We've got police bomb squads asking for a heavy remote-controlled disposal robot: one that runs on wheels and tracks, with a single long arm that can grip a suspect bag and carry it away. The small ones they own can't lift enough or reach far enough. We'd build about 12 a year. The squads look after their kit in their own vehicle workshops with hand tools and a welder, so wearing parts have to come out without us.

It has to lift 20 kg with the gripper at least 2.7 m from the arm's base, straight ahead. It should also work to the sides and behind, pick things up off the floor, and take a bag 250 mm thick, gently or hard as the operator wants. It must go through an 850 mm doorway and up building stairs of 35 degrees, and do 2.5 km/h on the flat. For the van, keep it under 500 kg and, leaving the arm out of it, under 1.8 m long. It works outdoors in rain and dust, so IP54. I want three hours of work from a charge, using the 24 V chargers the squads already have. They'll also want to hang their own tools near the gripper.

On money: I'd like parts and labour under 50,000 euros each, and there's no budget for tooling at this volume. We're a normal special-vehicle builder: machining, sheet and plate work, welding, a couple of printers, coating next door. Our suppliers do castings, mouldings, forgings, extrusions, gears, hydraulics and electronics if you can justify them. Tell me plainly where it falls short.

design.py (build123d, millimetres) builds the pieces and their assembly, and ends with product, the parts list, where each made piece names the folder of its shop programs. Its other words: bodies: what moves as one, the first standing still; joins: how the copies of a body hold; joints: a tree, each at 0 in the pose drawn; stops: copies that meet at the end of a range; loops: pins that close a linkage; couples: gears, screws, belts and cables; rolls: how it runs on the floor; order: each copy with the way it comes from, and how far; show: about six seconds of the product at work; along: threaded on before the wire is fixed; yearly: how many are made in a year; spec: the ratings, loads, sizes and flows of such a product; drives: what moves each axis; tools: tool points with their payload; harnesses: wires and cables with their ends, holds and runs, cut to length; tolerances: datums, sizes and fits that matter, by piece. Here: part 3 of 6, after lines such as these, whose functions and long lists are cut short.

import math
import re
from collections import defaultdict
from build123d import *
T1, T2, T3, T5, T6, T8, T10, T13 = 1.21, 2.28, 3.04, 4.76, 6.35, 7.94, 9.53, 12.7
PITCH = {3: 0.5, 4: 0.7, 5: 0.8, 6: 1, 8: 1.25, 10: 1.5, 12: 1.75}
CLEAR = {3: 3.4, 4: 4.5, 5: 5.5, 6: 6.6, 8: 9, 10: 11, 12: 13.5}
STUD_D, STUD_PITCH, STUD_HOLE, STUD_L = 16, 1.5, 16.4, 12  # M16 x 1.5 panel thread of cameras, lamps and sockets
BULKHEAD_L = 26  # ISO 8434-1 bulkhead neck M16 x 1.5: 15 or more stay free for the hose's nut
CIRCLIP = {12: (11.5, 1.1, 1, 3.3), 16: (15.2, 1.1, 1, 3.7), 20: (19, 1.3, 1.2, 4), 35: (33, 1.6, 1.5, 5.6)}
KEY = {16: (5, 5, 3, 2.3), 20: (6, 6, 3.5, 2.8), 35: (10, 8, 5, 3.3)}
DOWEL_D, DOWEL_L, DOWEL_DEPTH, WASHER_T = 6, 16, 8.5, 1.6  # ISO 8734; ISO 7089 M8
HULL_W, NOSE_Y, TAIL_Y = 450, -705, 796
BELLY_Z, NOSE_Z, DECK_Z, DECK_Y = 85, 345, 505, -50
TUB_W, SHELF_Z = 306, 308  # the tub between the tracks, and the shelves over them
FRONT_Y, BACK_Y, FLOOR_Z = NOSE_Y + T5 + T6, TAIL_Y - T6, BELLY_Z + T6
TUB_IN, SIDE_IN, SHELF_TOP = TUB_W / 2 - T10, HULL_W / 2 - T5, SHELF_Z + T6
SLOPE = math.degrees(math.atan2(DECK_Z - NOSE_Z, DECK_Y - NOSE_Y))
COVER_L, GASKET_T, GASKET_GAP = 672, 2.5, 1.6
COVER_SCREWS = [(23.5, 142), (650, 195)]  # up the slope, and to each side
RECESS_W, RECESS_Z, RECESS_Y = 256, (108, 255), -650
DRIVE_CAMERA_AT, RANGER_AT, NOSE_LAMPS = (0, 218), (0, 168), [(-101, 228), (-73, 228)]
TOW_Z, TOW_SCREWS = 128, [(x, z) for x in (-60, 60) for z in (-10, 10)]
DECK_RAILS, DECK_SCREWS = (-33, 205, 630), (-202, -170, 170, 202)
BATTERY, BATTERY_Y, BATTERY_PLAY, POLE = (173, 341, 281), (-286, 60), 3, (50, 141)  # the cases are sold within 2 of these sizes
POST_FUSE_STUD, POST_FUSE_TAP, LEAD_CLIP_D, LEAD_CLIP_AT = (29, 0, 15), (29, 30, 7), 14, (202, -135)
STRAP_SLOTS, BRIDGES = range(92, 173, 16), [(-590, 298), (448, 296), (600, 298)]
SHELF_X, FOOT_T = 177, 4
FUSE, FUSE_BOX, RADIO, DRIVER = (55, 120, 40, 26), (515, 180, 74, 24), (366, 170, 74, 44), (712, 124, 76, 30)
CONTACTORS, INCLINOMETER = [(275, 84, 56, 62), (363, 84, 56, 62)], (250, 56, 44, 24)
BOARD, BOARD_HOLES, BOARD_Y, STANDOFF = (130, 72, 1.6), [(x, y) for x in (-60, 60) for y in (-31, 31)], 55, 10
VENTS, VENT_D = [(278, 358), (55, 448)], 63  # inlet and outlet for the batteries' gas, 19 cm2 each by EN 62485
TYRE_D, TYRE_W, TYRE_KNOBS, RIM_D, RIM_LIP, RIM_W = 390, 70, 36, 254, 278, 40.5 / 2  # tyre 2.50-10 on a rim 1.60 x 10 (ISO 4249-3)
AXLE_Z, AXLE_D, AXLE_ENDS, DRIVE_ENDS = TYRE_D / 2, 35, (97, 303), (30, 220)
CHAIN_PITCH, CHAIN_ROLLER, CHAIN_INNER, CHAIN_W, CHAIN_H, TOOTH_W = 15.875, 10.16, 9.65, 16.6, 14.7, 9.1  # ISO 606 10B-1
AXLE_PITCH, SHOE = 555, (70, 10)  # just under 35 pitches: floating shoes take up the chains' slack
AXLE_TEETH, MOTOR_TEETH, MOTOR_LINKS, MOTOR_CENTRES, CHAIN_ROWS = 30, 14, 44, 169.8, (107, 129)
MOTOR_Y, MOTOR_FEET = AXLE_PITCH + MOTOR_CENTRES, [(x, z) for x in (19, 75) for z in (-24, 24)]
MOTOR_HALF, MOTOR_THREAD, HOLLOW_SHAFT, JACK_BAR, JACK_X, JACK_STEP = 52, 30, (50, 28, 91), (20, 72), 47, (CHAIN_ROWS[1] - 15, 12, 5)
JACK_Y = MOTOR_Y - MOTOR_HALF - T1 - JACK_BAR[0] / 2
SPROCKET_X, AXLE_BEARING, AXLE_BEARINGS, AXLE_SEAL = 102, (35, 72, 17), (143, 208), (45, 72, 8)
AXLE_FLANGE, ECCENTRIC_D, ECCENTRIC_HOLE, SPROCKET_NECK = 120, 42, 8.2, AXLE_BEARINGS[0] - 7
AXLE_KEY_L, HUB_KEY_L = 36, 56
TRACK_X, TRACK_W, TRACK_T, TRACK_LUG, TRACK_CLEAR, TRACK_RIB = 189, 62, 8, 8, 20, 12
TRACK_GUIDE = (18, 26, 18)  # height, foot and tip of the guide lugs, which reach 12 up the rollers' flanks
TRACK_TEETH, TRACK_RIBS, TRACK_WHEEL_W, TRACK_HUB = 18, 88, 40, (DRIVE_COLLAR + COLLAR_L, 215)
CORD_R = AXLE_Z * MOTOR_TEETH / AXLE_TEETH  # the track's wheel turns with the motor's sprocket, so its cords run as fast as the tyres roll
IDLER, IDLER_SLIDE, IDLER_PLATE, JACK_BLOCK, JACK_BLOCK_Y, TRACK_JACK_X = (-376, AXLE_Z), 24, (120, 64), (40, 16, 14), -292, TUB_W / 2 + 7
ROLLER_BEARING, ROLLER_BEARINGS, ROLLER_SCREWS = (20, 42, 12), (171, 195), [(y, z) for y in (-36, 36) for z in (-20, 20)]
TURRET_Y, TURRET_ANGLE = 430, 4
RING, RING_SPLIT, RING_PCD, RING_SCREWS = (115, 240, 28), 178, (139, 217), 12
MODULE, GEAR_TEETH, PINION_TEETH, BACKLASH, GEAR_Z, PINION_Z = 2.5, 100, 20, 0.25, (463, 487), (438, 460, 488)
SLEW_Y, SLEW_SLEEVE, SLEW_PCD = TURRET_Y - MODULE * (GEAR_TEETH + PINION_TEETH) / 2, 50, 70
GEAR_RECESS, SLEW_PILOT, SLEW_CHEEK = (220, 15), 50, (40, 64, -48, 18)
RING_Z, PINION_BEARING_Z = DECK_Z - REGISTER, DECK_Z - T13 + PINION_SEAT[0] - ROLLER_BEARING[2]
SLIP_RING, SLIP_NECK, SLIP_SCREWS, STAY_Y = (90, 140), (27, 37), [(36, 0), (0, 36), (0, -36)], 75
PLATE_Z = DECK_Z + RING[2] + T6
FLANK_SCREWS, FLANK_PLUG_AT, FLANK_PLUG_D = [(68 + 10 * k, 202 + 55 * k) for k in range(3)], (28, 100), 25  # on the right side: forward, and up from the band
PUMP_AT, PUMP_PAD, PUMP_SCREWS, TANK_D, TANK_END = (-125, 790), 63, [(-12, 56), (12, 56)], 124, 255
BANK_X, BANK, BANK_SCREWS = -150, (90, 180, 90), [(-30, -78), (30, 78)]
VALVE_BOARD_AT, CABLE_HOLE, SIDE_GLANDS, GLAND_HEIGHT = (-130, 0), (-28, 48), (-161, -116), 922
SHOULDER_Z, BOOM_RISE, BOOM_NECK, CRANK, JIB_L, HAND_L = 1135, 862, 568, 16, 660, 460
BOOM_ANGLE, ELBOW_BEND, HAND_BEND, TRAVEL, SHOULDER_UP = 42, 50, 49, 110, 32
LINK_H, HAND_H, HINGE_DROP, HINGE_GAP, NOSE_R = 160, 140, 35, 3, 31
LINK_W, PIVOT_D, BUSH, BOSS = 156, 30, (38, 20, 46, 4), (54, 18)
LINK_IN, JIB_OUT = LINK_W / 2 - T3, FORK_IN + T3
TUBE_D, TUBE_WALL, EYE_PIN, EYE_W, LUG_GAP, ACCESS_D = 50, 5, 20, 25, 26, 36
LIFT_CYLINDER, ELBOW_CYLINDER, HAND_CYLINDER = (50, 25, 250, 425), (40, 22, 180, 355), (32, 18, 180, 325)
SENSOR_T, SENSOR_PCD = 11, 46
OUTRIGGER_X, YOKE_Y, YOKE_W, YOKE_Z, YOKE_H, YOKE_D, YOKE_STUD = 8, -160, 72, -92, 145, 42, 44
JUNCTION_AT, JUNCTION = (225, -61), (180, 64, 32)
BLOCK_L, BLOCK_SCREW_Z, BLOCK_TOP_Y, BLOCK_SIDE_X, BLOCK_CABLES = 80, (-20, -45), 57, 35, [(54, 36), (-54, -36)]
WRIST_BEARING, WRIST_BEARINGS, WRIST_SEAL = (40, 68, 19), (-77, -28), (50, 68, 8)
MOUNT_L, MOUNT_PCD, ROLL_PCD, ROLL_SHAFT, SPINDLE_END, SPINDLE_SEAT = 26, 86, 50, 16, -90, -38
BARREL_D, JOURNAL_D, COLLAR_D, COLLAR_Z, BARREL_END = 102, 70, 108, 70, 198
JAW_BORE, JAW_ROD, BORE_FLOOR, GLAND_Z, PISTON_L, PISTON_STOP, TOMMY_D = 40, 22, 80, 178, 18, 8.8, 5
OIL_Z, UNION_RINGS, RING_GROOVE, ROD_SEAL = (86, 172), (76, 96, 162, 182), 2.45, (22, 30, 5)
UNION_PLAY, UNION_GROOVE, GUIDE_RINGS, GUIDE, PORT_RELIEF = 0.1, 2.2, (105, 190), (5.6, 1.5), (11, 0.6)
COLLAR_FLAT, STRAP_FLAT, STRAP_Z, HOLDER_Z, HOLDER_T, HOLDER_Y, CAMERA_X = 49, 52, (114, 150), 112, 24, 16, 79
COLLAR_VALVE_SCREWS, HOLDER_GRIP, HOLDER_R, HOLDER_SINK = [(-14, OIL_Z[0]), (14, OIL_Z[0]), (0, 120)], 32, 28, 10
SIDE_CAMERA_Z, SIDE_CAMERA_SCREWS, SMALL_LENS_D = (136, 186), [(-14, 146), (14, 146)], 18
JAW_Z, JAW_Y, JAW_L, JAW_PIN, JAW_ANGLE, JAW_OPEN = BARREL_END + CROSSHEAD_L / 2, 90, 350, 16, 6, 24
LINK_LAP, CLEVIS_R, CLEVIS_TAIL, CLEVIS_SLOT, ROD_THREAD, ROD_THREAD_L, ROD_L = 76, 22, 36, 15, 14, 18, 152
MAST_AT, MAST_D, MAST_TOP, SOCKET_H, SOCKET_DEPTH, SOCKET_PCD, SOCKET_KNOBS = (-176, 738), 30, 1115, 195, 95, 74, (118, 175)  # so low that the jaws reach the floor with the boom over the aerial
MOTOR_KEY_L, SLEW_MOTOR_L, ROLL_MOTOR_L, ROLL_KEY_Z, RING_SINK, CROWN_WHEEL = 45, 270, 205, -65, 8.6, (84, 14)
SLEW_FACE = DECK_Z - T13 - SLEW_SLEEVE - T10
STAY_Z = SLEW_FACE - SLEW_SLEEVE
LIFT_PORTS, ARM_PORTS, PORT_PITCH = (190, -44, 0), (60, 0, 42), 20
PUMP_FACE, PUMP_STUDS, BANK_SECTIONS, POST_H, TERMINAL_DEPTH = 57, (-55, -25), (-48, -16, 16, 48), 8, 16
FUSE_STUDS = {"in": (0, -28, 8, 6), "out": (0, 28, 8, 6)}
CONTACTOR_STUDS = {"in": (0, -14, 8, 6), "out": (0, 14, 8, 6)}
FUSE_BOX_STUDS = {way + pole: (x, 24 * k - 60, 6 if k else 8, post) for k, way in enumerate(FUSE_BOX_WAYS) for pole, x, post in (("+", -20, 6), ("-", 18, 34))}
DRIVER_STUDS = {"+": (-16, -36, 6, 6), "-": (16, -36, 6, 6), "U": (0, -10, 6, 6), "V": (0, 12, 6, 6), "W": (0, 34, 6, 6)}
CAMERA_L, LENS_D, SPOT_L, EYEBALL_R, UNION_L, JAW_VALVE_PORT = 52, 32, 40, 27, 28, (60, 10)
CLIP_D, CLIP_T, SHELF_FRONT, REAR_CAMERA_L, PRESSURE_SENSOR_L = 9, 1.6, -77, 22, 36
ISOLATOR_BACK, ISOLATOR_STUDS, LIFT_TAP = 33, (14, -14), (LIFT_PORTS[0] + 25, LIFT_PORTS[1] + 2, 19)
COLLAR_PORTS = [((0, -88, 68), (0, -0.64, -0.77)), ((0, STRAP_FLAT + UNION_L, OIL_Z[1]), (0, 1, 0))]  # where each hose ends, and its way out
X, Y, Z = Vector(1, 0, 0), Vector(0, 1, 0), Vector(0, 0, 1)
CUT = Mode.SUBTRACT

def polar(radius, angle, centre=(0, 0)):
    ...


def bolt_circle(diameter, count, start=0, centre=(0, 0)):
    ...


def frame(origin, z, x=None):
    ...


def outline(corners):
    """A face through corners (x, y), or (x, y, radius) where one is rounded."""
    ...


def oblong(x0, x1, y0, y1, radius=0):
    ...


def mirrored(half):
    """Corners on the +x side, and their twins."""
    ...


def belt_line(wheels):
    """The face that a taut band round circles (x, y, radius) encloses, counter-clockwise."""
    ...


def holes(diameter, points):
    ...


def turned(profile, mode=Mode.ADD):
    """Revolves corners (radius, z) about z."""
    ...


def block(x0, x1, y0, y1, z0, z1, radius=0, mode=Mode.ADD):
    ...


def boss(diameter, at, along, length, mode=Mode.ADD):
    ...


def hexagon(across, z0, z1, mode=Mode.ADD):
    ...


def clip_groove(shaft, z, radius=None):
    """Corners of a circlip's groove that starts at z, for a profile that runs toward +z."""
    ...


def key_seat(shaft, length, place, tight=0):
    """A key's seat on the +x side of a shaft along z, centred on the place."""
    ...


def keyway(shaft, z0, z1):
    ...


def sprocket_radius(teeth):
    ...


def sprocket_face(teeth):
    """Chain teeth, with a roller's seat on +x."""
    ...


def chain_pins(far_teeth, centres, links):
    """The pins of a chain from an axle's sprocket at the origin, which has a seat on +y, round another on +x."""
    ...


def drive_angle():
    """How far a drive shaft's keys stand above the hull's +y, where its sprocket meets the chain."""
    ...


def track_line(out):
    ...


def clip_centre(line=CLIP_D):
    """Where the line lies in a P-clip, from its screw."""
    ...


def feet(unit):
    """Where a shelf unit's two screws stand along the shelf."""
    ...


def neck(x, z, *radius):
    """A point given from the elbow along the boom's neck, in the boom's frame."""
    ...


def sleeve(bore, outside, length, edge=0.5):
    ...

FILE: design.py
def make_slewing_bearing_outer_ring():
    split = RING_SPLIT / 2 + 0.03
    with BuildPart() as ring:
        turned([(RING[1] / 2, 0), (split, 0), (split, 6), (split + 8, 14), (split, 22), (split, RING[2]), (RING[1] / 2, RING[2])])
        with Locations(*[(x, y, RING[2]) for x, y in bolt_circle(RING_PCD[1], RING_SCREWS, 15)]):
            CounterBoreHole(CLEAR[8] / 2, 7, RING_SINK)
    return ring.part


def lip_seal(shaft, outside, width):
    a, b, lip = shaft / 2, outside / 2, shaft / 2 - 0.5  # the lip is moulded under size
    with BuildPart() as seal:
        turned([(a + 1, 0), (b, 0), (b, width), (b - 1.2, width), (b - 1.2, 1.8), (a + 2, 1.8), (a + 2, width - 1), (lip, width - 1), (lip, width - 2.5)])
    return seal.part


def make_axle_seal():
    return lip_seal(*AXLE_SEAL)


def make_wrist_seal():
    return lip_seal(*WRIST_SEAL)


def make_rod_seal():
    return lip_seal(*ROD_SEAL)


def o_ring(bore, cord=3):
    with BuildPart() as ring:
        Torus((bore + cord) / 2, cord / 2)
    return ring.part


def make_union_seal():  # slipper ring and its rubber spring as one solid
    return sleeve(JOURNAL_D - 2 * RING_GROOVE, JOURNAL_D + 0.7, UNION_GROOVE - 0.3, 0.3)


def make_guide_ring():
    with BuildPart() as ring:
        add(sleeve(JOURNAL_D - 0.04 - 2 * GUIDE[1], JOURNAL_D - 0.04, GUIDE[0] - 0.2, 0.2))
        block(0, JOURNAL_D, -1, 1, 0, GUIDE[0], mode=CUT)
    return ring.part


def make_port_o_ring():
    return o_ring(6, 2)


def make_piston_o_ring():
    return o_ring(JAW_BORE - 5)


def make_sensor_magnet():
    with BuildPart() as magnet:
        boss(6, (0, 0, 0), Z, 3)
    return magnet.part


def p_clip(line):
    """The screw stands on z, the line runs along x."""
    _, reach, height = clip_centre(line)
    with BuildPart() as clip:
        block(-6, 6, -6, reach, 0, CLIP_T)
        boss(line + 4, (-6, reach, height), X, 12)
        boss(line, (-6, reach, height), X, 12, CUT)
        boss(5.3, (0, 0, 0), Z, CLIP_T, CUT)
    return clip.part


def make_p_clip():
    return p_clip(CLIP_D)


def make_lead_clip():
    return p_clip(LEAD_CLIP_D)


def make_star_knob():
    """Its stud's tip is the origin."""
    with BuildPart() as knob:
        turned([(0, 0), (3.2, 0), (4, 0.8), (4, 20), (9, 20), (9, 30), (20, 33), (20, 42, 3), (0, 42)])
        with PolarLocations(22, 6):
            Hole(6)
    return knob.part


# ---------------------------------------------------------------- bought units

def make_tyre():  # casing and mousse insert as one solid
    crown, side, seat = TYRE_D / 2, TYRE_W / 2, 0.98 * RIM_D / 2  # the beads are stretched on to the rim
    half = [(seat, RIM_W, 4), (RIM_LIP / 2 + 1, RIM_W), (148, side - 4), (160, side), (crown - 7, side, 4), (crown - 2, 23), (crown - 9, 22), (crown - 9, 19), (crown - 1, 18), (crown, 2), (crown - 7, 1.5)]
    with BuildPart() as tyre:
        turned(half + [(c[0], -c[1], *c[2:]) for c in half[::-1]])
        for z0, z1, floor, start in ((-20.5, 20.5, crown - 8, 0.5), (20.5, side, crown - 17, 0), (-side, -20.5, crown - 17, 0)):
            with BuildSketch(Plane.XY.offset(z0)):
                with PolarLocations(floor + 15, TYRE_KNOBS, start * 360 / TYRE_KNOBS):
                    Rectangle(30, 12)
            extrude(amount=z1 - z0, mode=CUT)
    return tyre.part


def make_track():
    cord = track_line(TRACK_T / 2).outer_wire()
    first = cord.param_at_point(Vector(polar(CORD_R, drive_angle(), (MOTOR_Y, AXLE_Z))))
    spots = [(first + k / TRACK_RIBS) % 1 for k in range(TRACK_RIBS)]  # evenly along the cords, at the wheel's pitch
    ribs = [frame(cord @ u, Z, (cord % u).cross(Z)) * Pos(-TRACK_T / 2, 0) for u in spots]
    height, foot, tip = TRACK_GUIDE
    with BuildPart() as track:
        with BuildSketch():
            add(track_line(TRACK_T))
            add([rib * outline([(TRACK_T - 2, -8), (TRACK_T + TRACK_LUG, -6), (TRACK_T + TRACK_LUG, 6), (TRACK_T - 2, 8)]) for rib in ribs])
            add(track_line(0), mode=CUT)
            add([rib * outline([(2, -foot / 2), (2, foot / 2), (-height, tip / 2), (-height, -tip / 2)]) for rib in ribs])
        extrude(amount=TRACK_W / 2, both=True)
        with BuildSketch():  # between the two rows of guide lugs only the drive ribs stand
            add(track_line(0))
            holes(TRACK_RIB, ribs)
        extrude(amount=TRACK_WHEEL_W / 2 + 1, both=True, mode=CUT)
    return track.part


def chain(far_teeth, centres, links):
    line = lambda out: belt_line([(0, 0, sprocket_radius(AXLE_TEETH) + out), (centres, 0, sprocket_radius(far_teeth) + out)])
    with BuildPart() as loop:
        with BuildSketch(Plane.XY.offset(CHAIN_INNER / 2), Plane.XY.offset(-CHAIN_W / 2)):  # the side plates as two bands
            add(line(CHAIN_H / 2))
            add(line(-CHAIN_H / 2), mode=CUT)
        extrude(amount=(CHAIN_W - CHAIN_INNER) / 2)
        with BuildSketch(Plane.XY.offset(-CHAIN_INNER / 2)):
            with Locations(*chain_pins(far_teeth, centres, links)):
                Circle(CHAIN_ROLLER / 2)
        extrude(amount=CHAIN_INNER)
    return loop.part


def make_axle_chain():
    return chain(AXLE_TEETH, AXLE_PITCH, AXLE_TEETH + round(2 * AXLE_PITCH / CHAIN_PITCH))


def make_motor_chain():
    return chain(MOTOR_TEETH, MOTOR_CENTRES, MOTOR_LINKS)


def shoe(side):
    """Bears on the outside of a chain's upper (1) or lower (-1) strand."""
    (length, thick), face = SHOE, sprocket_radius(AXLE_TEETH) + CHAIN_H / 2
    half = [(length / 2 - 20, face), (length / 2, face + 5), (length / 2, face + thick)]
    extrude(outline(mirrored([(x, side * y) for x, y in half])), CHAIN_W / 2 + 1, both=True)
    return face + thick


def make_chain_tensioner():  # its ratchet straps draw the two strands together, whichever of them pulls: 22 of take-up
    with BuildPart() as tensioner:
        reach = shoe(1)
        for s in (-1, 1):
            block(-12, 12, -reach, reach, *sorted((s * (CHAIN_W / 2 + 1), s * (CHAIN_W / 2 + 2.6))))
    return tensioner.part


def make_tensioner_shoe():
    with BuildPart() as lower:
        shoe(-1)
    return lower.part


def make_axle_sprocket():
    with BuildPart() as sprocket:
        turned([(0, SPROCKET_X), (35, SPROCKET_X), (35, SPROCKET_NECK), (23, SPROCKET_NECK), (23, AXLE_BEARINGS[0]), (0, AXLE_BEARINGS[0])])
        for row in CHAIN_ROWS:
            extrude(Pos(0, 0, row - TOOTH_W / 2) * sprocket_face(AXLE_TEETH), TOOTH_W, dir=Z)
        boss(AXLE_D, (0, 0, SPROCKET_X), Z, 50, CUT)
        keyway(AXLE_D, SPROCKET_X, AXLE_BEARINGS[0])
    return sprocket.part


def make_motor_sprocket():
    with BuildPart() as sprocket:
        turned([(0, SPROCKET_X), (26, SPROCKET_X), (26, SPROCKET_NECK), (23, SPROCKET_NECK), (23, AXLE_BEARINGS[0]), (0, AXLE_BEARINGS[0])])
        extrude(Pos(0, 0, CHAIN_ROWS[1] - TOOTH_W / 2) * sprocket_face(MOTOR_TEETH), TOOTH_W, dir=Z)
        boss(AXLE_D, (0, 0, SPROCKET_X), Z, 50, CUT)
        keyway(AXLE_D, SPROCKET_X, AXLE_BEARINGS[0])
    return sprocket.part


def make_traction_motor():
    """Upright over its bevel gearbox, which has feet on both flanks and its hollow shaft toward +x; brake and encoder are under the top cap."""
    outside, start, end = HOLLOW_SHAFT
    with BuildPart() as motor:
        with BuildSketch(Plane.YZ.offset(3)):
            add(oblong(-MOTOR_HALF, MOTOR_HALF, AXLE_Z - MOTOR_HALF, 255, 14))
        extrude(amount=end - 3)
        block(3, 93, -47, 47, 255, 420, 16)
        boss(86, (48, 0, 420), Z, 55)
        boss(outside + 0.1, (start - 0.1, 0, AXLE_Z), X, end, CUT)
        boss(CROWN_WHEEL[0] + 1, (start - 0.1, 0, AXLE_Z), X, CROWN_WHEEL[1] + 0.2, CUT)
        for x, z in MOTOR_FEET:
            for s in (-1, 1):
                boss(8, (x, s * MOTOR_HALF, AXLE_Z + z), Y * -s, MOTOR_THREAD, CUT)
    return motor.part


def make_traction_motor_shaft():
    outside, start, end = HOLLOW_SHAFT
    with BuildPart() as shaft:
        add(Pos(0, 0, start) * sleeve(AXLE_D, outside, end - start, 1))
        add(Pos(0, 0, start) * sleeve(AXLE_D, *CROWN_WHEEL, 1))
        keyway(AXLE_D, start, end)
    return shaft.part


def gear_motor(gearbox, case, length, pilot, pcd, journal):
    """A planetary gear motor that hangs from its flange at z = 0."""
    with BuildPart() as motor:
        turned([(0, -length), (case / 2 - 3, -length), (case / 2, 3 - length), (case / 2, -95), (gearbox / 2, -90), (gearbox / 2, 0),
                (pilot / 2, 0), (pilot / 2, 4), (journal / 2 + 0.05, 4), (journal / 2 + 0.05, -30), (0, -30)])
        for x, y in bolt_circle(pcd, 4, 45):
            boss(6, (x, y, 0), -Z, 14, CUT)
    return motor.part


def make_slew_motor():
    return gear_motor(82, 76, SLEW_MOTOR_L, SLEW_PILOT - 0.04, SLEW_PCD, 25)


def make_slew_motor_shaft():
    (shoulder, _, end), start, r, tip = PINION_Z, SLEW_FACE - 29.9, 10, PINION_BEARING_Z + ROLLER_BEARING[2] - 0.5
    with BuildPart() as shaft:
        turned([(0, start), (12.5, start), (12.5, shoulder), (r, shoulder), *clip_groove(20, end), (r, tip - 1), (r - 1, tip), (0, tip)])
        key_seat(20, MOTOR_KEY_L, Pos(0, 0, (shoulder + end) / 2), 0.02)  # P9
    return shaft.part

def make_slip_ring_housing():  # hangs under the turret plate; its leads come up through a potted neck
    with BuildPart() as housing:
        boss(SLIP_RING[0], (0, 0, PLATE_Z), -Z, SLIP_RING[1])
        boss(40.1, (0, 0, PLATE_Z - 20), -Z, SLIP_RING[1], CUT)
        boss(SLIP_NECK[0], (CABLE_HOLE[0], 0, PLATE_Z), Z, SLIP_NECK[1])
        for x, y in SLIP_SCREWS:
            boss(6, (x, y, PLATE_Z), -Z, 15, CUT)
    return housing.part


def make_slip_ring_shaft():  # its springy torque arm points along +x
    with BuildPart() as shaft:
        boss(40, (0, 0, STAY_Z - 26), Z, PLATE_Z - 20.1 - STAY_Z + 26)
        block(0, TURRET_Y - SLEW_Y - STAY_Y + 12, -12, 12, STAY_Z - 2, STAY_Z, 4)
        boss(CLEAR[8], (TURRET_Y - SLEW_Y - STAY_Y, 0, STAY_Z), -Z, 2, CUT)
    return shaft.part


def make_roll_motor():
    return gear_motor(75, 65, ROLL_MOTOR_L, 34.96, ROLL_PCD, 20)


def make_roll_motor_shaft():
    face, tip = -BLOCK_L - MOUNT_L, SPINDLE_SEAT - 2
    with BuildPart() as shaft:
        turned([(0, face - 29.9), (10, face - 29.9), (10, SPINDLE_END), (ROLL_SHAFT / 2 - 0.01, SPINDLE_END), (ROLL_SHAFT / 2 - 0.01, tip - 0.5), (7.5, tip), (0, tip)])
        key_seat(ROLL_SHAFT, MOTOR_KEY_L, Pos(0, 0, ROLL_KEY_Z), 0.02)  # P9
    return shaft.part


def cylinder_eye(x, way):
    boss(2 * EYE_PIN, (x, -EYE_W / 2, 0), Y, EYE_W)
    block(*sorted((x, x + way * 25)), -EYE_W / 2, EYE_W / 2, -14, 14)
    boss(EYE_PIN, (x, -EYE_W / 2, 0), Y, EYE_W, CUT)


def cylinder_barrel(sizes, valve):
    """The foot pin lies on y, the rod points along x. valve: the middle of the load-holding valve's face with its two ports."""
    bore, rod_d, stroke, closed = sizes
    with BuildPart() as barrel:
        boss(bore + 10, (24, 0, 0), X, closed - 64)
        chamfer(barrel.edges().filter_by(GeomType.CIRCLE), 2)
        for s in (-1, 1):  # the foot is flatted to pass between the lugs
            block(20, 40, *sorted((s * EYE_W / 2, s * bore)), -bore, bore, mode=CUT)
        x, y, z = valve
        if y:
            block(x, x + 60, y - 12, -bore / 2 + 5, -19, 19)
        else:
            block(x, x + 60, -19, 19, bore / 2 - 8, z + 12)
        boss(bore, (44, 0, 0), X, stroke + 26, CUT)
        boss(rod_d + 0.1, (44, 0, 0), X, closed, CUT)
        cylinder_eye(0, 1)
    return barrel.part


def cylinder_rod(sizes):
    """Its eye is the origin."""
    bore, rod_d, _, closed = sizes
    with BuildPart() as rod:
        boss(bore - 0.1, (44 - closed, 0, 0), X, 26)
        boss(rod_d, (44 - closed, 0, 0), X, closed - 66)
        cylinder_eye(0, -1)
    return rod.part


def make_lift_cylinder_barrel():
    with BuildPart() as barrel:
        add(cylinder_barrel(LIFT_CYLINDER, LIFT_PORTS))
        boss(10, LIFT_TAP, -Z, 11, CUT)  # M10 x 1 gauge port, behind the load-holding valve
    return barrel.part


def make_pressure_sensor():
    with BuildPart() as sensor:
        panel_unit([(9, 0), (9, PRESSURE_SENSOR_L), (0, PRESSURE_SENSOR_L)], 10, 9)
        hexagon(19, 0, 8)
    return sensor.part


def make_lift_cylinder_rod():
    return cylinder_rod(LIFT_CYLINDER)


def make_elbow_cylinder_barrel():
    return cylinder_barrel(ELBOW_CYLINDER, ARM_PORTS)


def make_elbow_cylinder_rod():
    return cylinder_rod(ELBOW_CYLINDER)


def make_hand_cylinder_barrel():
    return cylinder_barrel(HAND_CYLINDER, ARM_PORTS)


def make_hand_cylinder_rod():
    return cylinder_rod(HAND_CYLINDER)


def make_pump_unit():
    with BuildPart() as pump:
        boss(112, (0, -80, 0), Y, 120)
        block(-45, 45, 40, 92, -45, 45)
        block(-22, 22, 40, 92, 45, PUMP_PAD)
        for x, y in PUMP_SCREWS:
            boss(8, (x, y, PUMP_PAD), -Z, 18, CUT)
        boss(TANK_D - 4, (0, 92, 0), Y, 15)  # the tank's spigot
        block(40, PUMP_FACE, -70, 10, -14, 14)  # the motor's driver
        for y in PUMP_STUDS:
            boss(6, (PUMP_FACE, y, 0), X, 9)
    return pump.part


def make_oil_tank():
    """Along z, with its filler on +x and its drain cock on -x."""
    with BuildPart() as tank:
        turned([(0, 92), (TANK_D / 2, 92), (TANK_D / 2, TANK_END, 22), (0, TANK_END)])
        boss(30, (0, 0, TANK_END - 50), X, TANK_D / 2 + 16)
        boss(14, (-40, 0, TANK_END - 20), Vector(-1, 0, 0.8), 55)  # short, to pass over the mast's knobs
        boss(6, (-77, 0, TANK_END + 10), Vector(0.8, 0, 1), 36)  # the cock's lever
        turned([(0, 92), (TANK_D / 2 - 2, 92), (TANK_D / 2 - 2, TANK_END - 2, 20), (0, TANK_END - 2)], CUT)
    return tank.part


def make_valve_bank():
    length, width, height = BANK
    with BuildPart() as bank:
        block(-length / 2, length / 2, -width / 2, width / 2, 0, 10, 4)
        block(-length / 2, length / 2, -66, 66, 10, 55)
        for y in BANK_SECTIONS:
            block(-20, 20, y - 14, y + 14, 55, height)
            boss(27, (-length / 2, y, 73), X, length)
        boss(24, (-length / 2, 0, 33), -X, 12)  # the bypass compensator
        for x, y in BANK_SCREWS:
            boss(CLEAR[8], (x, y, 0), Z, 10, CUT)
    return bank.part


def make_battery():
    width, length, height = BATTERY
    with BuildPart() as battery:
        block(-width / 2, width / 2, -length / 2, length / 2, 0, height, 6)
        for s in (-1, 1):
            boss(20, (s * POLE[0], POLE[1], height), Z, POST_H)
            boss(8, (s * POLE[0], POLE[1], height + POST_H), -Z, TERMINAL_DEPTH, CUT)
            block(-45, 45, *sorted((s * length / 2, s * (length / 2 - 16))), height - 50, height - 22, mode=CUT)  # handle
    return battery.part


def footed_case(length, width, height):
    """A case along y with a screw foot at each end."""
    block(-width / 2, width / 2, -length / 2, length / 2, 0, FOOT_T, 5)
    block(-width / 2, width / 2, 14 - length / 2, length / 2 - 14, FOOT_T, height, 4)
    for y in feet((0, length)):
        boss(CLEAR[5], (0, y, 0), Z, FOOT_T, CUT)


def shelf_unit(unit, studs, female=False):
    """studs: x, y, thread and height of the post of each terminal; female: the posts are tapped."""
    with BuildPart() as case:
        footed_case(*unit[1:])
        for x, y, size, post in studs.values():
            boss(2 * size, (x, y, unit[3]), Z, post)
            if female:
                boss(size, (x, y, unit[3] + post), -Z, TERMINAL_DEPTH, CUT)
            else:
                boss(size, (x, y, unit[3]), Z, post + 10)
    return case.part


def make_main_fuse():
    return shelf_unit(FUSE, FUSE_STUDS)


def make_terminal_fuse():  # its bar is screwed to the battery's plus post, at the origin
    x, _, top = POST_FUSE_STUD
    with BuildPart() as fuse:
        block(-11, x, -11, 11, 0, T3, 4)
        block(x - 12, x + 12, -12, 12, 0, top, 3)
        block(x - 9, x + 9, 0, POST_FUSE_TAP[1], 0, top - 3, 2)
        boss(8, POST_FUSE_STUD, Z, 14)
        boss(CLEAR[8], (0, 0, 0), Z, T3, CUT)
    return fuse.part


def make_contactor():
    return shelf_unit(CONTACTORS[0], CONTACTOR_STUDS, female=True)


def make_fuse_box():
    return shelf_unit(FUSE_BOX, FUSE_BOX_STUDS)


def make_traction_driver():
    return shelf_unit(DRIVER, DRIVER_STUDS)


def make_radio():
    return shelf_unit(RADIO, {})


def make_inclinometer():
    return shelf_unit(INCLINOMETER, {})


def make_junction_box():
    with BuildPart() as case:
        footed_case(*JUNCTION)
    return case.part


def panel_unit(head, neck_d=STUD_D, neck_l=STUD_L):
    """A round unit that seats on a panel at z = 0, its threaded neck through it."""
    turned([(0, -neck_l), (neck_d / 2, -neck_l), (neck_d / 2, 0), *head])


def make_isolator():
    """Goes in from behind the panel, with its two studs on its back."""
    with BuildPart() as switch:
        turned([(0, 3 - ISOLATOR_BACK), (25, 3 - ISOLATOR_BACK), (25, 0), (11, 0), (11, 14), (5, 14), (5, 24), (0, 24)])
        for y in ISOLATOR_STUDS:
            boss(16, (0, y, 0), -Z, ISOLATOR_BACK)
            boss(8, (0, y, 0), -Z, ISOLATOR_BACK + 12)
    return switch.part


def make_isolator_handle():
    with BuildPart() as handle:
        boss(30, (0, 0, 15), Z, 6)
        block(-24, 24, -7, 7, 21, 34, 3)
        boss(9.97, (0, 0, 15), Z, 9, CUT)  # tight on the switch's spindle
    return handle.part


def make_stop_button():
    with BuildPart() as button:
        panel_unit([(15, 0), (15, 11), (10, 11), (10, 20), (20, 22), (20, 34), (12, 39), (0, 39)], 22, 45)
    return button.part


def make_charge_socket():
    with BuildPart() as socket:
        panel_unit([(16, 0), (16, 4), (14, 4), (14, 20), (12, 22), (0, 22)], 22, 22)
    return socket.part


def make_tether_socket():
    with BuildPart() as socket:
        panel_unit([(11, 0), (11, 4), (9, 4), (9, 16), (8, 17), (0, 17)])
    return socket.part


def make_vent():
    with BuildPart() as vent:
        panel_unit([(38, 0), (38, 6), (34, 11), (0, 11)], VENT_D)
        for y in range(-24, 25, 8):  # louvres
            half = math.sqrt(30 ** 2 - y ** 2)
            block(-half, half, y - 2.5, y + 2.5, 6, 11, 2, CUT)
        boss(VENT_D - 6, (0, 0, 3), -Z, STUD_L + 3, CUT)
    return vent.part


def make_drain_plug():
    with BuildPart() as plug:
        panel_unit([(9, 0), (9, 5), (8, 6), (0, 6)], neck_l=8)
        hexagon(20, 0, 4)
        block(-1.5, 1.5, -STUD_D, STUD_D, -8, -2, mode=CUT)
    return plug.part


def cable_gland(cable):
    with BuildPart() as gland:
        panel_unit([(9.5, 0), (9.5, 19), (7, 25), (0, 25)], neck_l=8)
        hexagon(20, 0, 4)
        hexagon(20, 9, 17)
        Hole(cable / 2 + 0.1)
    return gland.part


def make_small_gland():
    return cable_gland(5)


def make_supply_gland():
    return cable_gland(7)


def make_trunk_gland():
    return cable_gland(CLIP_D)


def camera(length):
    with BuildPart() as case:
        panel_unit([(24, 0), (25, 1), (25, length - 2), (23, length), (20, length), (LENS_D / 2, length - 3), (LENS_D / 2, length - 6), (0, length - 6)])
    return case.part


def make_camera():
    return camera(CAMERA_L)


def make_rear_camera():
    return camera(REAR_CAMERA_L)


def lens(diameter):
    with BuildPart() as glass:
        turned([(0, 0), (diameter / 2, 0), (diameter / 2, 3), (diameter / 4, 4.5), (0, 5)])
    return glass.part


def make_camera_window():
    return lens(LENS_D)


def make_rear_camera_window():
    return lens(LENS_D)


def make_ranger():
    with BuildPart() as ranger:
        panel_unit([(18, 0), (18, 30), (16, 32), (13, 32), (13, 29), (0, 29)])
    return ranger.part


def make_spot_lamp():
    with BuildPart() as lamp:
        panel_unit([(12, 0), (12, SPOT_L), (9, SPOT_L), (9, SPOT_L - 3), (0, SPOT_L - 3)])
    return lamp.part


def make_spot_lamp_lens():
    return lens(SMALL_LENS_D)


def make_deck_lamp():
    """An eyeball that looks along -y."""
    with BuildPart() as lamp:
        panel_unit([(22, 0), (22, 4), (16, 9), (0, 9)])
        with Locations((0, 0, EYEBALL_R + 1)):
            Sphere(EYEBALL_R)
        boss(LENS_D, (0, 10 - EYEBALL_R, EYEBALL_R + 1), -Y, 20, CUT)
    return lamp.part


def make_deck_lamp_lens():
    return lens(LENS_D)


def make_angle_sensor():
    with BuildPart() as sensor:
        turned([(0, 0), (BOSS[0] / 2, 0), (BOSS[0] / 2, SENSOR_T - 1), (BOSS[0] / 2 - 1, SENSOR_T), (0, SENSOR_T)])
        with Locations(*bolt_circle(SENSOR_PCD, 2, 90)):
            Hole(CLEAR[3] / 2)
    return sensor.part


def make_aerial():
    """The mast's top is z = 0."""
    with BuildPart() as aerial:
        turned([(0, 0), (MAST_D / 2 + 0.1, 0), (MAST_D / 2 + 0.1, -26), (24, -26), (24, -2), (60, 2), (60, 30, 12), (0, 36)])
        boss(8, (0, 0, -14), Y, 25, CUT)
    return aerial.part


def make_hose_union():
    with BuildPart() as union:
        panel_unit([(7, 0), (7, UNION_L), (0, UNION_L)], neck_l=BULKHEAD_L)
        hexagon(22, 0, 7)
        Hole(2)
    return union.part


def make_jaw_valve():
    """Its bulkhead neck is the inlet; the outlet points along +x."""
    with BuildPart() as valve:
        panel_unit([(0, 0)], neck_l=BULKHEAD_L)
        block(-35, 35, -22, 22, 0, 30, 3)
        boss(14, (35, 0, JAW_VALVE_PORT[1]), X, JAW_VALVE_PORT[0] - 35)
        boss(20, (-35, 0, 15), -X, 18)
        hexagon(19, 30, 38)
    return valve.part


def make_collar_valve():
    """Flanged on the collar, in the wrist's frame; the hose comes from behind."""
    with BuildPart() as valve:
        block(-22, 22, -COLLAR_FLAT - HOLDER_GRIP, -COLLAR_FLAT, COLLAR_Z + 6, SIDE_CAMERA_Z[0] - 2, 6)
        boss(15, COLLAR_PORTS[0][0], -Vector(COLLAR_PORTS[0][1]), 26)
        for x, z in COLLAR_VALVE_SCREWS:
            boss(CLEAR[5], (x, -COLLAR_FLAT, z), -Y, HOLDER_GRIP, CUT)
    return valve.part


def make_side_camera():
    """On the collar ahead of the valve, a quarter turn from the grip camera: the crosshead never hides the jaws from both."""
    with BuildPart() as case:
        block(-22, 22, -COLLAR_FLAT - HOLDER_GRIP, -COLLAR_FLAT, *SIDE_CAMERA_Z, 3)
        boss(SMALL_LENS_D, (0, -COLLAR_FLAT - HOLDER_GRIP / 2, SIDE_CAMERA_Z[1]), -Z, 6, CUT)
        for x, z in SIDE_CAMERA_SCREWS:
            boss(CLEAR[5], (x, -COLLAR_FLAT, z), -Y, HOLDER_GRIP, CUT)
    return case.part


def make_side_camera_window():
    return lens(SMALL_LENS_D)


def make_collar_fitting():
    with BuildPart() as fitting:
        panel_unit([(7, 0), (7, UNION_L), (0, UNION_L)], 10, 9)
        hexagon(17, 0, 7)
        Hole(2)
    return fitting.part


# ---------------------------------------------------------------- pieces

BLUE, BLACK = "#2b3d58 paint", "black paint"
AL5, AL6, AL7 = "aluminium 5052-H32", "aluminium 6061-T6", "aluminium 7075-T6"
S235, S355, CRMO, INOX = "mild steel S235", "structural steel S355", "alloy steel 42CrMo4", "stainless steel 304"  # 42CrMo4 comes quenched and tempered
PIECES = {}


def made(material, finish, *names, **words):
    for name in names:
        PIECES[name] = {"folder": name.lower().replace(" ", "_"), "material": material, "finish": finish, **words}


def bought(name, sold_as, material=None, finish=None, grams=None, **words):
    given = {"material": material, "finish": finish, "grams": grams}
    PIECES[name] = {"bought": sold_as, **{k: v for k, v in given.items() if v}, **words}


def thread(d, start, way, length, male=False, pitch=None):
    return {"male": male, "d": d, "pitch": pitch or PITCH[d], "from": list(start), "to": list(Vector(start) + way * length)}


def neck_thread(d=STUD_D, length=STUD_L, pitch=STUD_PITCH):
    return [thread(d, (0, 0, 0), -Z, length, True, pitch)]


made(AL5, BLUE, "Floor", "Battery frame", "Tub wall", "Left shelf", "Right shelf", "Left side", "Right side", "Nose plate", "Tail plate", "Cover", "Cover rib",
     "Cover cross rib", "Belly hatch", "Tail panel", "Fuse hatch", "Pedestal door", "Bay lid")
made(AL5, "#141a2a paint", "Recess panel")
made(AL6, BLUE, "Deck rail", "Gutter rail", "Front cover rail", "Rear cover rail", "Cable bridge", "Jack bar", "Jack block", "Deck")
made(S235, BLACK, "Tow plate", "Tow eye", "Battery strap")
made(S235, "zinc steel", "Nut plate", "Axle washer")
made(AL5, "aluminium", "Motor shim", "Strap shim", "Block shim", "Chain guard")
made("PETG", "red plastic", "Terminal cover")
made("copper", "tin", "Bus bar")
made("foam", "black rubber", "Cover gasket", "Hatch gasket", "Fuse hatch gasket", "Bay gasket")  # closed-cell EPDM
made(AL6, "#b09a5a anodised aluminium", "Mast socket")
made(AL6, "#15171b anodised aluminium", "Mast", "Accessory rail")
made(CRMO, "blackened steel", "Axle", "Drive shaft", "Slew gear", "Slew pinion")
made(AL6, "anodised aluminium", "Axle housing", "Drive housing", "Bearing spacer", "Wheel spacer", "Slew motor plate", "Turret spacer", "Roll motor mount", "Camera holder")
made(AL7, "anodised aluminium", "Hub", "Track wheel", "Wrist barrel")
made(AL5, "anodised aluminium", "Rim half")
made(S355, "zinc steel", "Roller plate", "Idler plate", "Roller stub", "Housing stop")
made("acetal (POM)", "black plastic", "Track roller", "Deck wiper")
made(S235, BLUE, "Left pedestal side", "Right pedestal side", "Pedestal front", "Pedestal back", "Pedestal hood", "Pump shelf", "Bay wall", "Bay rim", "Boom top", "Boom belly", "Pivot cap",
     "Boom tie bar", "Fork tie bar")
made(S355, BLUE, "Turret plate", "Foot lug", "Pivot boss", "Pivot tube", "Boom cross tube", "Jib cross tube", "Lift lug", "Lever lug", "Jib lug", "Boom side",
     "Left jib side", "Right jib side", "Jib top", "Jib belly", "Left hand side", "Right hand side", "Hand top", "Hand belly")
made(INOX, "chrome", "Pivot pin")  # not magnetic: it carries the angle sensor's magnet
made(CRMO, "chrome", "Cylinder pin", "Jaw pivot pin", "Link pin")
made(CRMO, "nickel", "Spindle", "Jaw link")
made(INOX, "stainless steel", "Side guard", "Elbow bracket", "Camera yoke", "Torque strap", "Jaw plate", "Jaw core")
made(AL6, "#3a4558 anodised aluminium", "Wrist block", "Union collar")
made(AL7, "#262d3c anodised aluminium", "Crosshead")
made("phosphor bronze", "bronze", "Rod gland")
made(CRMO, "chrome", "Piston rod", threads=[thread(ROD_THREAD, (0, 0, ROD_L + 3), Z, ROD_THREAD_L - 3, True, 1.5)])
made(CRMO, "nickel", "Clevis", threads=[thread(ROD_THREAD, (-CLEVIS_TAIL, 0, 0), X, CLEVIS_TAIL - CLEVIS_SLOT, False, 1.5)])
made("FR4", "green", "Main board", "Valve board")

for name, sold_as in {
    "Housing screw": "ISO4762 M6x20", "Short cap screw": "ISO4762 M6x16", "Mount screw": "ISO4762 M6x35", "Socket screw": "ISO4762 M6x45", "Crosshead screw": "ISO4762 M6x50",
    "Unit screw": "ISO4762 M8x20", "Outer ring screw": "ISO4762 M8x30", "Slew post screw": "ISO4762 M8x70", "Inner ring screw": "ISO4762 M8x80",
    "Axle screw": "ISO4762 M12x25", "Wheel bolt": "ISO4017 M10x100", "Deck screw": "ISO10642 M8x30", "Locking screw": "ISO4026 M8x16",
    "Panel screw": "ISO7380 M6x16", "Long panel screw": "ISO7380 M6x20", "Small screw": "ISO7380 M5x10", "Long small screw": "ISO4762 M5x40",
    "Sensor screw": "ISO4762 M3x16", "Board screw": "ISO4762 M3x8", "Tow nut": "ISO7040 M6", "Terminal screw": "ISO4017 M8x16", "Motor washer": "ISO7089 M8",
    "Jack screw": "ISO4017 M8x40", "Jack nut": "ISO4032 M8", "Bracket screw": "ISO7380 M5x12", "Rail screw": "ISO4762 M5x45",
    "Sensor magnet": "MAGNET 6x3",
    "Rim nut": "ISO7040 M6", "Stop screw": "ISO7380 M8x16", "Dowel": f"ISO8734 {DOWEL_D}x{DOWEL_L}",
    "Motor screw": "ISO4017 M8x50", "Track screw": "ISO4026 M8x40", "Slip ring screw": "ISO4762 M6x25", "Port O-ring": "ORING 6x2", "Piston O-ring": f"ORING {JAW_BORE - 5}x3",
}.items():
    # Screws that hold by friction are 10.9 with zinc flake, the others A2-70; all are set with thread lock
    strong = name in ("Housing screw", "Short cap screw", "Unit screw", "Outer ring screw", "Inner ring screw", "Slew post screw", "Axle screw", "Wheel bolt", "Motor screw", "Stop screw")
    bought(name, sold_as, finish="zinc steel" if strong else "stainless steel" if "ISO" in sold_as else None)
for shaft, (groove, width, thick, _) in CIRCLIP.items():
    bought(f"Circlip {shaft}", f"shaft circlip DIN 471 {shaft} x {thick}, groove {groove} x {width}", "spring steel", "blackened spring steel", round(shaft ** 2 / 300, 1), flexible=True)
for name, shaft, length in (("Axle", AXLE_D, AXLE_KEY_L), ("Hub", AXLE_D, HUB_KEY_L), ("Slew", 20, MOTOR_KEY_L), ("Roll", ROLL_SHAFT, MOTOR_KEY_L)):
    width, height = KEY[shaft][:2]
    bought(f"{name} key", f"parallel key DIN6885 A {width} x {height} x {length}, steel C45", "steel C45", "bright steel", round(width * height * length * 0.0073))
for ring, grams in (("inner", (110, 181, 2829, 25)), ("outer", (180, 89, 3971, 44))):
    bought(f"Axle bearing {ring} ring", "sealed ball bearing 6207-2RS, 35 x 72 x 17", "bearing steel 100Cr6", "ground steel", grams[0])
    bought(f"Wrist bearing {ring} ring", "taper roller bearing 32008, 40 x 68 x 19", "bearing steel 100Cr6", "ground steel", grams[1])
    bought(f"Slewing bearing {ring} ring", "bolted crossed roller bearing 115 x 240 x 28, sealed, static 135 kN", "bearing steel", "ground steel", grams[2])
    bought(f"Roller bearing {ring} ring", "sealed ball bearing 6004-2RS, 20 x 42 x 12", "bearing steel 100Cr6", "ground steel", grams[3])
bought("Bore circlip", "bore circlip DIN 472 72 x 2.5, groove 75 x 2.65", "spring steel", "blackened spring steel", 18, flexible=True)
bought("Weld nut", "hexagon weld nut DIN 929 M5", "mild steel", BLUE, 2, threads=[thread(5, (0, 0, 0), Z, 4)])
bought("Cable boot", "tapered rubber cable grommet for a 48 mm hole, cut to a bore of 26", "rubber NBR", "black rubber", 14)
bought("Panel nut", "hex lock nut M16x1.5, 19 across flats, 2.8 high", "brass", "nickel", 3, threads=[thread(STUD_D, (0, 0, 0), Z, 2.8, pitch=STUD_PITCH)])
bought("Switch nut", "hex lock nut M22x1.5, 27 across flats, 5 high", "brass", "nickel", 10, threads=[thread(22, (0, 0, 0), Z, 5, pitch=1.5)])
bought("Vent nut", "hex lock nut M63x1.5, 70 across flats, 5 high", "PA6", "black plastic", 7, threads=[thread(VENT_D, (0, 0, 0), Z, 5, pitch=1.5)])
bought("Spindle nut", "self-locking slotted bearing lock nut M40x1.5", "steel", "zinc steel", 85, threads=[thread(40, (0, 0, 0), Z, 9, pitch=1.5)])
bought("Standoff", "hexagon standoff M3 x 10, male and female", "brass", "nickel", 2, threads=[thread(3, (0, 0, 0), -Z, 6, True), thread(3, (0, 0, STANDOFF), -Z, 7.5)])
bought("Slew sleeve", "spacer sleeve 8.4 x 18 x 50", "steel", "zinc steel", 77)
bought("Pivot shim", "shim ring DIN 988 30 x 42 x 1", "stainless steel", "stainless steel", 5)
bought("Pivot bush", "oil-soaked bronze collar bearing, bore 30, outside 38, 20 long, collar 46 x 4", "sintered bronze SINT-A50, oil-soaked", "bronze", 70)
bought("Axle seal", "rotary shaft seal 45 x 72 x 8, type A, nbr", "rubber NBR", "black rubber", 36)
bought("Wrist seal", "rotary shaft seal 50 x 68 x 8, type A, nbr", "rubber NBR", "black rubber", 28)
bought("Rod seal", "rod seal 22 x 30 x 5, polyurethane U-cup", "TPU", "blue plastic", 2)
bought("Union seal", "double-acting rotary union seal 70 x 65.1 x 2.2, polyurethane slipper ring on a rubber spring, 300 bar", "TPU", "blue plastic", 2)
bought("Guide ring", "split guide ring 70 x 67 x 5.4, bronze-filled PTFE", "PTFE", "brown plastic", 5, flexible=True)
bought("P-clip", "rubber-lined P-clip 9 x 12", "stainless steel", "stainless steel", 6)
bought("Lead clip", "rubber-lined P-clip 14 x 12", "stainless steel", "stainless steel", 8)
bought("Wheel washer", "heavy washer DIN 7349 M10, 10.5 x 25 x 4, hardened", "steel", "zinc steel", 13)
bought("Star knob", "star knob 40 with stud M8x20", "PA6", "black plastic", 30, threads=[thread(8, (0, 0, 0), Z, 20, True)])
bought("Tyre", "knobbly tyre 2.50-10 with puncture-proof mousse insert, 390 x 70, 120 kg", "rubber NR", "#2e2a26 rubber", 1800)
bought("Track", "endless corded rubber track belt 62 x 2795 at its cords, 88 drive ribs between two rows of guide lugs", "rubber NR", "#2e2a26 rubber", 3400)
bought("Axle chain", "roller chain 10B-1, simplex, 100 pitches", "steel", "steel", 1510)
bought("Motor chain", "roller chain 10B-1, simplex, 44 pitches, heavy duty with chromised pins, 27.5 kN", "steel", "steel", 660)
bought("Chain tensioner", "floating chain tensioner for 10B-1: upper shoe with two ratchet straps", "HDPE", "black plastic", 45)
bought("Tensioner shoe", "clip-on lower shoe of a floating chain tensioner for 10B-1", "HDPE", "black plastic", 15)
bought("Axle sprocket", "double sprocket for two chains 10B-1, 30 teeth, bore 35, keyway 10", "steel C45", "steel", 2600)
bought("Motor sprocket", "chain pinion with long hub for 10B-1 chain, 14 teeth, finished bore 35 with keyway", "steel C45", "steel", 470)
TRACTION = "brushless bevel gear motor 24 V 1500 W, 3000 rpm, gearbox 35:1, 150 N m, hollow shaft 35, with encoder and 8 N m spring brake"
bought("Traction motor", TRACTION, "aluminium", BLACK, 11500, threads=[thread(8, (x, s * MOTOR_HALF, AXLE_Z + z), Y * -s, MOTOR_THREAD) for x, z in MOTOR_FEET for s in (-1, 1)])
bought("Traction motor shaft", TRACTION, "steel", "steel", 450)
SLEW = "brushless planetary gear motor 24 V 250 W, gearbox 240:1, 90 N m, long shaft 20, with CAN driver, multi-turn absolute encoder and 0.5 N m spring brake"  # it slips at the gearbox's peak
bought("Slew motor", SLEW, "steel", BLACK, 5200, threads=[thread(6, (x, y, 0), -Z, 14) for x, y in bolt_circle(SLEW_PCD, 4, 45)])
bought("Slew motor shaft", SLEW, "steel", "steel", 240)
SLIP = "sealed slip ring 90 x 140 with leads: 2 rings 80 A, 2 rings 15 A, 6 rings for logic, CAN and video"
bought("Slip ring housing", SLIP, "aluminium", "anodised aluminium", 1100, threads=[thread(6, (x, y, PLATE_Z), -Z, 15) for x, y in SLIP_SCREWS])
bought("Slip ring shaft", SLIP, "aluminium", "anodised aluminium", 550)
ROLL = "brushless planetary gear motor 24 V 120 W, gearbox 300:1, 60 N m, with CAN driver, absolute encoder and 1 N m spring brake"
bought("Roll motor", ROLL, "steel", BLACK, 3000, threads=[thread(6, (x, y, 0), -Z, 14) for x, y in bolt_circle(ROLL_PCD, 4, 45)])
bought("Roll motor shaft", ROLL, "steel", "steel", 150)
for name, (bore, rod_d, stroke, _), grams in (("Lift", LIFT_CYLINDER, (4300, 1900)), ("Elbow", ELBOW_CYLINDER, (3000, 1300)), ("Hand", HAND_CYLINDER, (2100, 850))):
    sold_as = f"hydraulic cylinder {bore}/{rod_d} x {stroke}, eye ends for 20 mm pins, 140 bar, with load-holding valve"
    bought(f"{name} cylinder barrel", sold_as, "steel", "#1b2230 paint", grams[0])
    bought(f"{name} cylinder rod", sold_as, "steel, hard chromed", "chrome", grams[1])
PIECES["Lift cylinder barrel"]["threads"] = [thread(10, LIFT_TAP, -Z, 11, pitch=1)]
PUMP = ("hydraulic power pack 24 V 1500 W, speed-controlled brushless motor with CAN driver and enable input, gear pump to 4 l/min, relief valve 140 bar, "
        "filter, oil temperature sensor and 1.6 l aluminium tank")
bought("Pump unit", PUMP, "steel", BLACK, 8850, threads=[thread(8, (x, y, PUMP_PAD), -Z, 18) for x, y in PUMP_SCREWS])  # with its 1350 g of oil
bought("Oil tank", PUMP, "aluminium", "#d5d8d2 paint", 550)
bought("Valve bank", "hydraulic valve bank, four proportional 4/3 valves with closed centres, coils 24 V 0.8 A, and a load-sensing bypass compensator that unloads the pump at 8 bar", "aluminium", "aluminium", 4800, threads=[])
bought("Battery", "sealed lead-acid AGM battery 12 V 140 Ah, with a handle at each end", "PP", "grey plastic", 43000,
       threads=[thread(8, (s * POLE[0], POLE[1], BATTERY[2] + POST_H), -Z, TERMINAL_DEPTH) for s in (-1, 1)])
bought("Terminal fuse", "battery post fuse block with MRBF fuse 250 A, and a tap with blade fuse 15 A", "PA6-GF30", "black plastic", 110)
bought("Main fuse", "fuse holder with MEGA fuse 200 A, and a tap with blade fuse 5 A", "PA6-GF30", "black plastic", 130)
bought("Contactor", "sealed contactor 300 A, coil 24 V 0.15 A with suppressor, and a mirror contact", "PA6-GF30", "black plastic", 430,
       threads=[thread(size, (x, y, CONTACTORS[0][3] + post), -Z, TERMINAL_DEPTH) for x, y, size, post in CONTACTOR_STUDS.values()])
bought("Fuse box", "fuse box with MIDI fuses 2 x 100 A and 80 A, blade fuses 15 A, 10 A and 5 A, and negative busbar", "PA6-GF30", "black plastic", 520)
bought("Traction driver", "brushless motor driver 24 V 100 A, CAN, with brake output", "aluminium", "#15171b anodised aluminium", 450)
bought("Radio", "radio modem with four-channel video encoder, 24 V 15 W, CAN, camera supply, aerial socket, two-wire tether port", "aluminium", "aluminium", 650)
bought("Inclinometer", "sealed two-axis inclinometer 24 V 1 W, CAN, with lead", "aluminium", "aluminium", 90)
bought("Pressure sensor", "sealed pressure sensor 250 bar, 5 V, M10x1, with lead", "stainless steel", "stainless steel", 55, threads=neck_thread(10, 9, 1))
bought("Junction box", "sealed sensor and camera junction box with CAN node and video switch, 24 V 2 W", "aluminium", "aluminium", 380)
bought("Isolator", "battery isolator switch 300 A, rear mount M22, two M8 studs", "PA6", "black plastic", 190, threads=[thread(22, (0, 0, 0), Z, 14, True, 1.5)])
bought("Isolator handle", "push-on handle for a battery isolator", "PA6", "red plastic", 12)
bought("Stop button", "emergency stop button 22 mm, 40 mm head, twist release, 2 NC, one-piece", "PA6", "red plastic", 60, threads=neck_thread(22, 16))
bought("Charge socket", "sealed charging socket M22, 3 pins (plus, minus, drive inhibit), 20 A, with cap", "brass", "nickel", 70, threads=neck_thread(22, 16))
bought("Tether socket", "sealed tether socket M16, 4 pins, with cap", "brass", "nickel", 35, threads=neck_thread())
bought("Vent", "louvred filter vent M63, IP54, 20 cm2 free", "PA6", "black plastic", 45, threads=neck_thread(VENT_D))
bought("Blanking plug", "domed blanking plug M25x1.5 with hexagon socket", "brass", "nickel", 60, threads=neck_thread(FLANK_PLUG_D, 8))
bought("Drain plug", "one-way enclosure drain M16, IP66", "stainless steel", "stainless steel", 20, threads=neck_thread(length=8))
for name, cable in (("Small gland", 5), ("Supply gland", 7), ("Trunk gland", CLIP_D)):
    bought(name, f"cable gland M16 for {cable} mm cable", "brass", "nickel", 25, threads=neck_thread(length=8))
CAMERA, SPOT, EYEBALL = "sealed colour camera 12 V 2 W, 50 mm, M16 neck", "sealed LED spot lamp 24 V 3 W, M16 neck", "sealed LED eyeball lamp 24 V 6 W, M16 neck"
bought("Camera", CAMERA, "aluminium", "#2a3040 paint", 170, threads=neck_thread())
bought("Camera window", CAMERA, "glass", "clear", 8)
REAR_CAMERA = "sealed wide-angle reversing camera 12 V 2 W, 50 mm, M16 neck"
bought("Rear camera", REAR_CAMERA, "aluminium", "#2a3040 paint", 90, threads=neck_thread())
bought("Rear camera window", REAR_CAMERA, "glass", "clear", 8)
SIDE_CAMERA = "sealed colour block camera 12 V 2 W, 44 x 32 x 50"
bought("Side camera", SIDE_CAMERA, "aluminium", "#1c212c paint", 110)
bought("Side camera window", SIDE_CAMERA, "glass", "clear", 3)
bought("Spot lamp", SPOT, "aluminium", BLACK, 40, threads=neck_thread())
bought("Spot lamp lens", SPOT, "PC", "white plastic", 1)
bought("Deck lamp", EYEBALL, "aluminium", "#141a2a paint", 140, threads=neck_thread())
bought("Deck lamp lens", EYEBALL, "PC", "#c9ced4 plastic", 4)
bought("Ranger", "ultrasonic rangefinder 24 V 1 W, M16 neck", "PBT-GF30", "dark grey plastic", 50, threads=neck_thread())
bought("Angle sensor", "sealed absolute magnetic angle encoder 5 V, 54 mm flange", "aluminium", "aluminium", 60)
bought("Aerial", "mast-top radio aerial, 120 mm radome", "ASA", "#1c2027 plastic", 380, threads=[thread(8, (0, 24, -14), -Y, 9)])
bought("Hose union", "hydraulic bulkhead union M16x1.5", "stainless steel", "stainless steel", 70, threads=neck_thread(length=BULKHEAD_L))
bought("Jaw valve", "hydraulic clamping valve block: proportional reducing valve 8 to 120 bar with pressure sensor and CAN driver, 24 V 0.8 A, "
       "counterbalance valve 130 bar, M16x1.5 bulkhead neck", "aluminium", "aluminium", 450, threads=neck_thread(length=BULKHEAD_L))
bought("Collar valve", "flanged hydraulic flow-control valve 1.1 l/min", "aluminium", "#55617c paint", 240)
bought("Collar fitting", "hydraulic straight fitting M10x1 with hose-burst valve", "stainless steel", "stainless steel", 40, threads=neck_thread(10, 9, 1))


# ---------------------------------------------------------------- where each copy stands, and the order of assembly

PLACES, BODIES, PLACE_OF = defaultdict(list), {"hull": []}, {}
JOINS, JOINTS, COUPLES, LOOPS, ORDER = [], [], [], [], []
WORLD = Location()


def point(place, *at):
    return [round(v, 4) for v in (place * Pos(*at)).position]


def heading(place, way):
    return [round(v, 6) for v in (place * Pos(Vector(way).normalized())).position - place.position]


def fit(piece, body, place, **joins):
    """Stands a copy of the piece in a body, joins it to others, and gives its name."""
    PLACES[piece].append(place)
    copy = f"{piece}-{len(PLACES[piece])}"
    PLACE_OF[copy] = place
    BODIES.setdefault(body, []).append(copy)
    for how, others in joins.items():
        JOINS.extend([copy, other, how] for other in ([others] if isinstance(others, str) else others))
    return copy


def put(steps, copies, way=None, travel=120, within=WORLD, path=None, **words):
    """A step: the copies come from that way, which is given within a frame."""
    step = {"put": [copies] if isinstance(copies, str) else list(copies), **words}
    if way:
        step.update({"from": heading(within, way), "travel": travel})
    if path:
        step["path"] = [[v * Vector(move).length for v in heading(within, move)] for move in path]
    steps.append(step)
    return copies


def group(steps, name):
    steps.append({"group": name, "steps": []})
    return steps[-1]["steps"]


def along_z(steps, copies, travel=60, way=Z):
    """A step for copies that come along their own z."""
    return put(steps, copies, way, travel, PLACE_OF[copies if isinstance(copies, str) else copies[0]])


def screws(steps, piece, body, face, points):
    """Screws whose heads bear on the face."""
    length = int(PIECES[piece]["bought"].split("x")[-1])
    return along_z(steps, [fit(piece, body, face * Pos(*p)) for p in points], length + 2)


def washers(steps, piece, body, face, points, thickness):
    """Lays washers on the face, and gives the face for the screws' heads."""
    along_z(steps, [fit(piece, body, face * Pos(*p)) for p in points], 20)
    return face * Pos(0, 0, thickness)


def through_panel(steps, piece, body, face, thickness, lock="Panel nut", lens_at=None):
    """A unit with a threaded neck, and its nut behind the panel."""
    unit = [fit(piece, body, face)] + ([fit(lens_at[0], body, face * lens_at[1])] if lens_at else [])
    along_z(steps, unit, 70)
    if lock:
        along_z(steps, fit(lock, body, face * Pos(0, 0, -thickness) * FLIP), 42 if lock == "Switch nut" else 26 if piece == "Hose union" else 12)
    return unit[0]


def keyed(piece, shaft, body, place, seat):
    return fit(piece, body, place * frame((shaft / 2 - KEY[shaft][2], 0, 0), X, Z), press=seat)


def clipped(shaft, body, place, seat):
    return fit(f"Circlip {shaft}", body, place, snap=seat)


def pinned(steps, piece, diameter, grip, body, middle, cheek, then=(Z * -70,)):
    """A headed pin through the middle, along its z, and its circlip. cheek: the piece that grips it; then: the pin's way once it is clear of its eyes."""
    head = middle * Pos(0, 0, -grip / 2)
    near = min((copy for copy in BODIES[body] if copy.startswith(cheek + "-")), key=lambda copy: (PLACE_OF[copy].position - head.position).length)
    pin = put(steps, fit(piece, body, head, press=near), path=[Z * -(grip + 5.5), *then], within=middle)
    along_z(steps, clipped(diameter, body, middle * Pos(0, 0, grip / 2 + 0.35), pin), 10)


def hinge(name, on, moves, place, axis=Z, **words):
    JOINTS.append({"name": name, "type": "hinge", "on": on, "moves": moves, "at": point(place, 0, 0, 0), "axis": heading(place, axis), **words})


def lengthwise(x, y=0, z=0):
    """For plates that stand fore and aft: their x is the hull's y, their thickness runs toward +x."""
    return frame((x, y, z), X, Y)


def upright(y, x=0, z=0):
    """For plates that stand in the x-z plane: their thickness runs toward -y."""
    return frame((x, y, z), -Y, X)


FLIP = Rot(180, 0, 0)
CAMERA_GLASS, SPOT_GLASS = ("Camera window", Pos(0, 0, CAMERA_L - 6)), ("Spot lamp lens", Pos(0, 0, SPOT_L - 3))
SIDES = {"left": 1, "right": -1}
COVER_TOP = Pos(0, NOSE_Y, NOSE_Z) * Rot(SLOPE, 0, 0)
TURRET = Pos(0, TURRET_Y, 0) * Rot(0, 0, TURRET_ANGLE - 90)
BOOM = TURRET * Pos(0, 0, SHOULDER_Z) * Rot(0, -BOOM_ANGLE, 0)
NECK = BOOM * Pos(neck(0, 0)[0], 0, neck(0, 0)[1]) * Rot(0, CRANK, 0)
JIB = NECK * Rot(0, ELBOW_BEND, 0)
HAND = JIB * Pos(JIB_L, 0, 0) * Rot(0, HAND_BEND, 0)
WRIST = HAND * frame((HAND_L, 0, HINGE_DROP - HAND_H / 2), X, Z)
PINCER = WRIST * frame((0, 0, JAW_Z), X, Z)
JIB_FLANK = JIB * upright(-JIB_OUT)
YOKE = JIB * frame((OUTRIGGER_X + T5, YOKE_Y, YOKE_Z), X, Y)
CYLINDERS, GLANDS = {}, {}

def weld_hull():
    """TIG welded in a jig; the seams under cover and deck are dressed flush."""
    floor = put(ORDER, fit("Floor", "hull", frame((0, 0, BELLY_Z), Z, Y)))
    put(ORDER, fit("Battery frame", "hull", Pos(0, 0, FLOOR_Z), weld=floor), Z)
    walls = put(ORDER, [fit("Tub wall", "hull", lengthwise(x), weld=floor) for x in (TUB_IN, -TUB_W / 2)], Z)
    put(ORDER, [fit("Cable bridge", "hull", upright(y, 0, z), weld=walls) for y, z in BRIDGES], Z, 250)
    put(ORDER, fit("Jack bar", "hull", upright(JACK_Y, 0, AXLE_Z), weld=walls), Z, 250)
    for wall, s in zip(walls, SIDES.values()):
        put(ORDER, fit("Jack block", "hull", frame((s * TUB_W / 2, JACK_BLOCK_Y, AXLE_Z), Y * s, Z), weld=wall), X * s)
    recess = put(ORDER, fit("Recess panel", "hull", frame((0, RECESS_Y + T5, sum(RECESS_Z) / 2), -Y, Z), weld=walls), -Y)
    shelves = put(ORDER, [fit(f"{side} shelf", "hull", Pos(0, 0, SHELF_Z), weld=wall) for side, wall in zip(("Left", "Right"), walls)], Z)
    sides = put(ORDER, [fit("Left side", "hull", lengthwise(SIDE_IN), weld=shelves[0]), fit("Right side", "hull", lengthwise(-HULL_W / 2), weld=shelves[1])], Z, 250)
    nose = put(ORDER, fit("Nose plate", "hull", upright(FRONT_Y), weld=[floor, recess, *walls, *sides]), -Y)
    put(ORDER, fit("Tail plate", "hull", upright(TAIL_Y), weld=[floor, *walls, *sides]), Y)
    rails = [fit("Deck rail", "hull", Pos(0, y, DECK_Z - T13), weld=sides) for y in DECK_RAILS[1:]]
    rails += [fit(f"{end} cover rail", "hull", COVER_TOP * Pos(0, up, -T5 - GASKET_GAP), weld=seams)
              for end, (up, _), seams in zip(("Front", "Rear"), COVER_SCREWS, ([nose, *sides], sides))]
    put(ORDER, rails, Z)
    put(ORDER, fit("Gutter rail", "hull", Pos(0, 0, DECK_Z - T13), weld=[rails[-1], *sides]), Z)


def fit_nose_and_tail():
    panel = upright(RECESS_Y)
    through_panel(ORDER, "Camera", "hull", panel * Pos(*DRIVE_CAMERA_AT), T5, lens_at=CAMERA_GLASS)
    through_panel(ORDER, "Ranger", "hull", panel * Pos(*RANGER_AT), T5)
    for at in NOSE_LAMPS:
        through_panel(ORDER, "Spot lamp", "hull", panel * Pos(*at), T5, lens_at=SPOT_GLASS)
    tow, steps = panel * Pos(0, TOW_Z), group(ORDER, "tow bracket")
    plate = put(steps, fit("Tow plate", "hull", tow))
    put(steps, fit("Tow eye", "hull", tow * upright(T8 / 2, 0, T8), weld=plate), -Y)
    put(ORDER, "@tow bracket", -Y)
    screws(ORDER, "Long panel screw", "hull", tow * Pos(0, 0, T8), TOW_SCREWS)
    along_z(ORDER, [fit("Tow nut", "hull", tow * Pos(x, z, -T5) * FLIP) for x, z in TOW_SCREWS], 15)
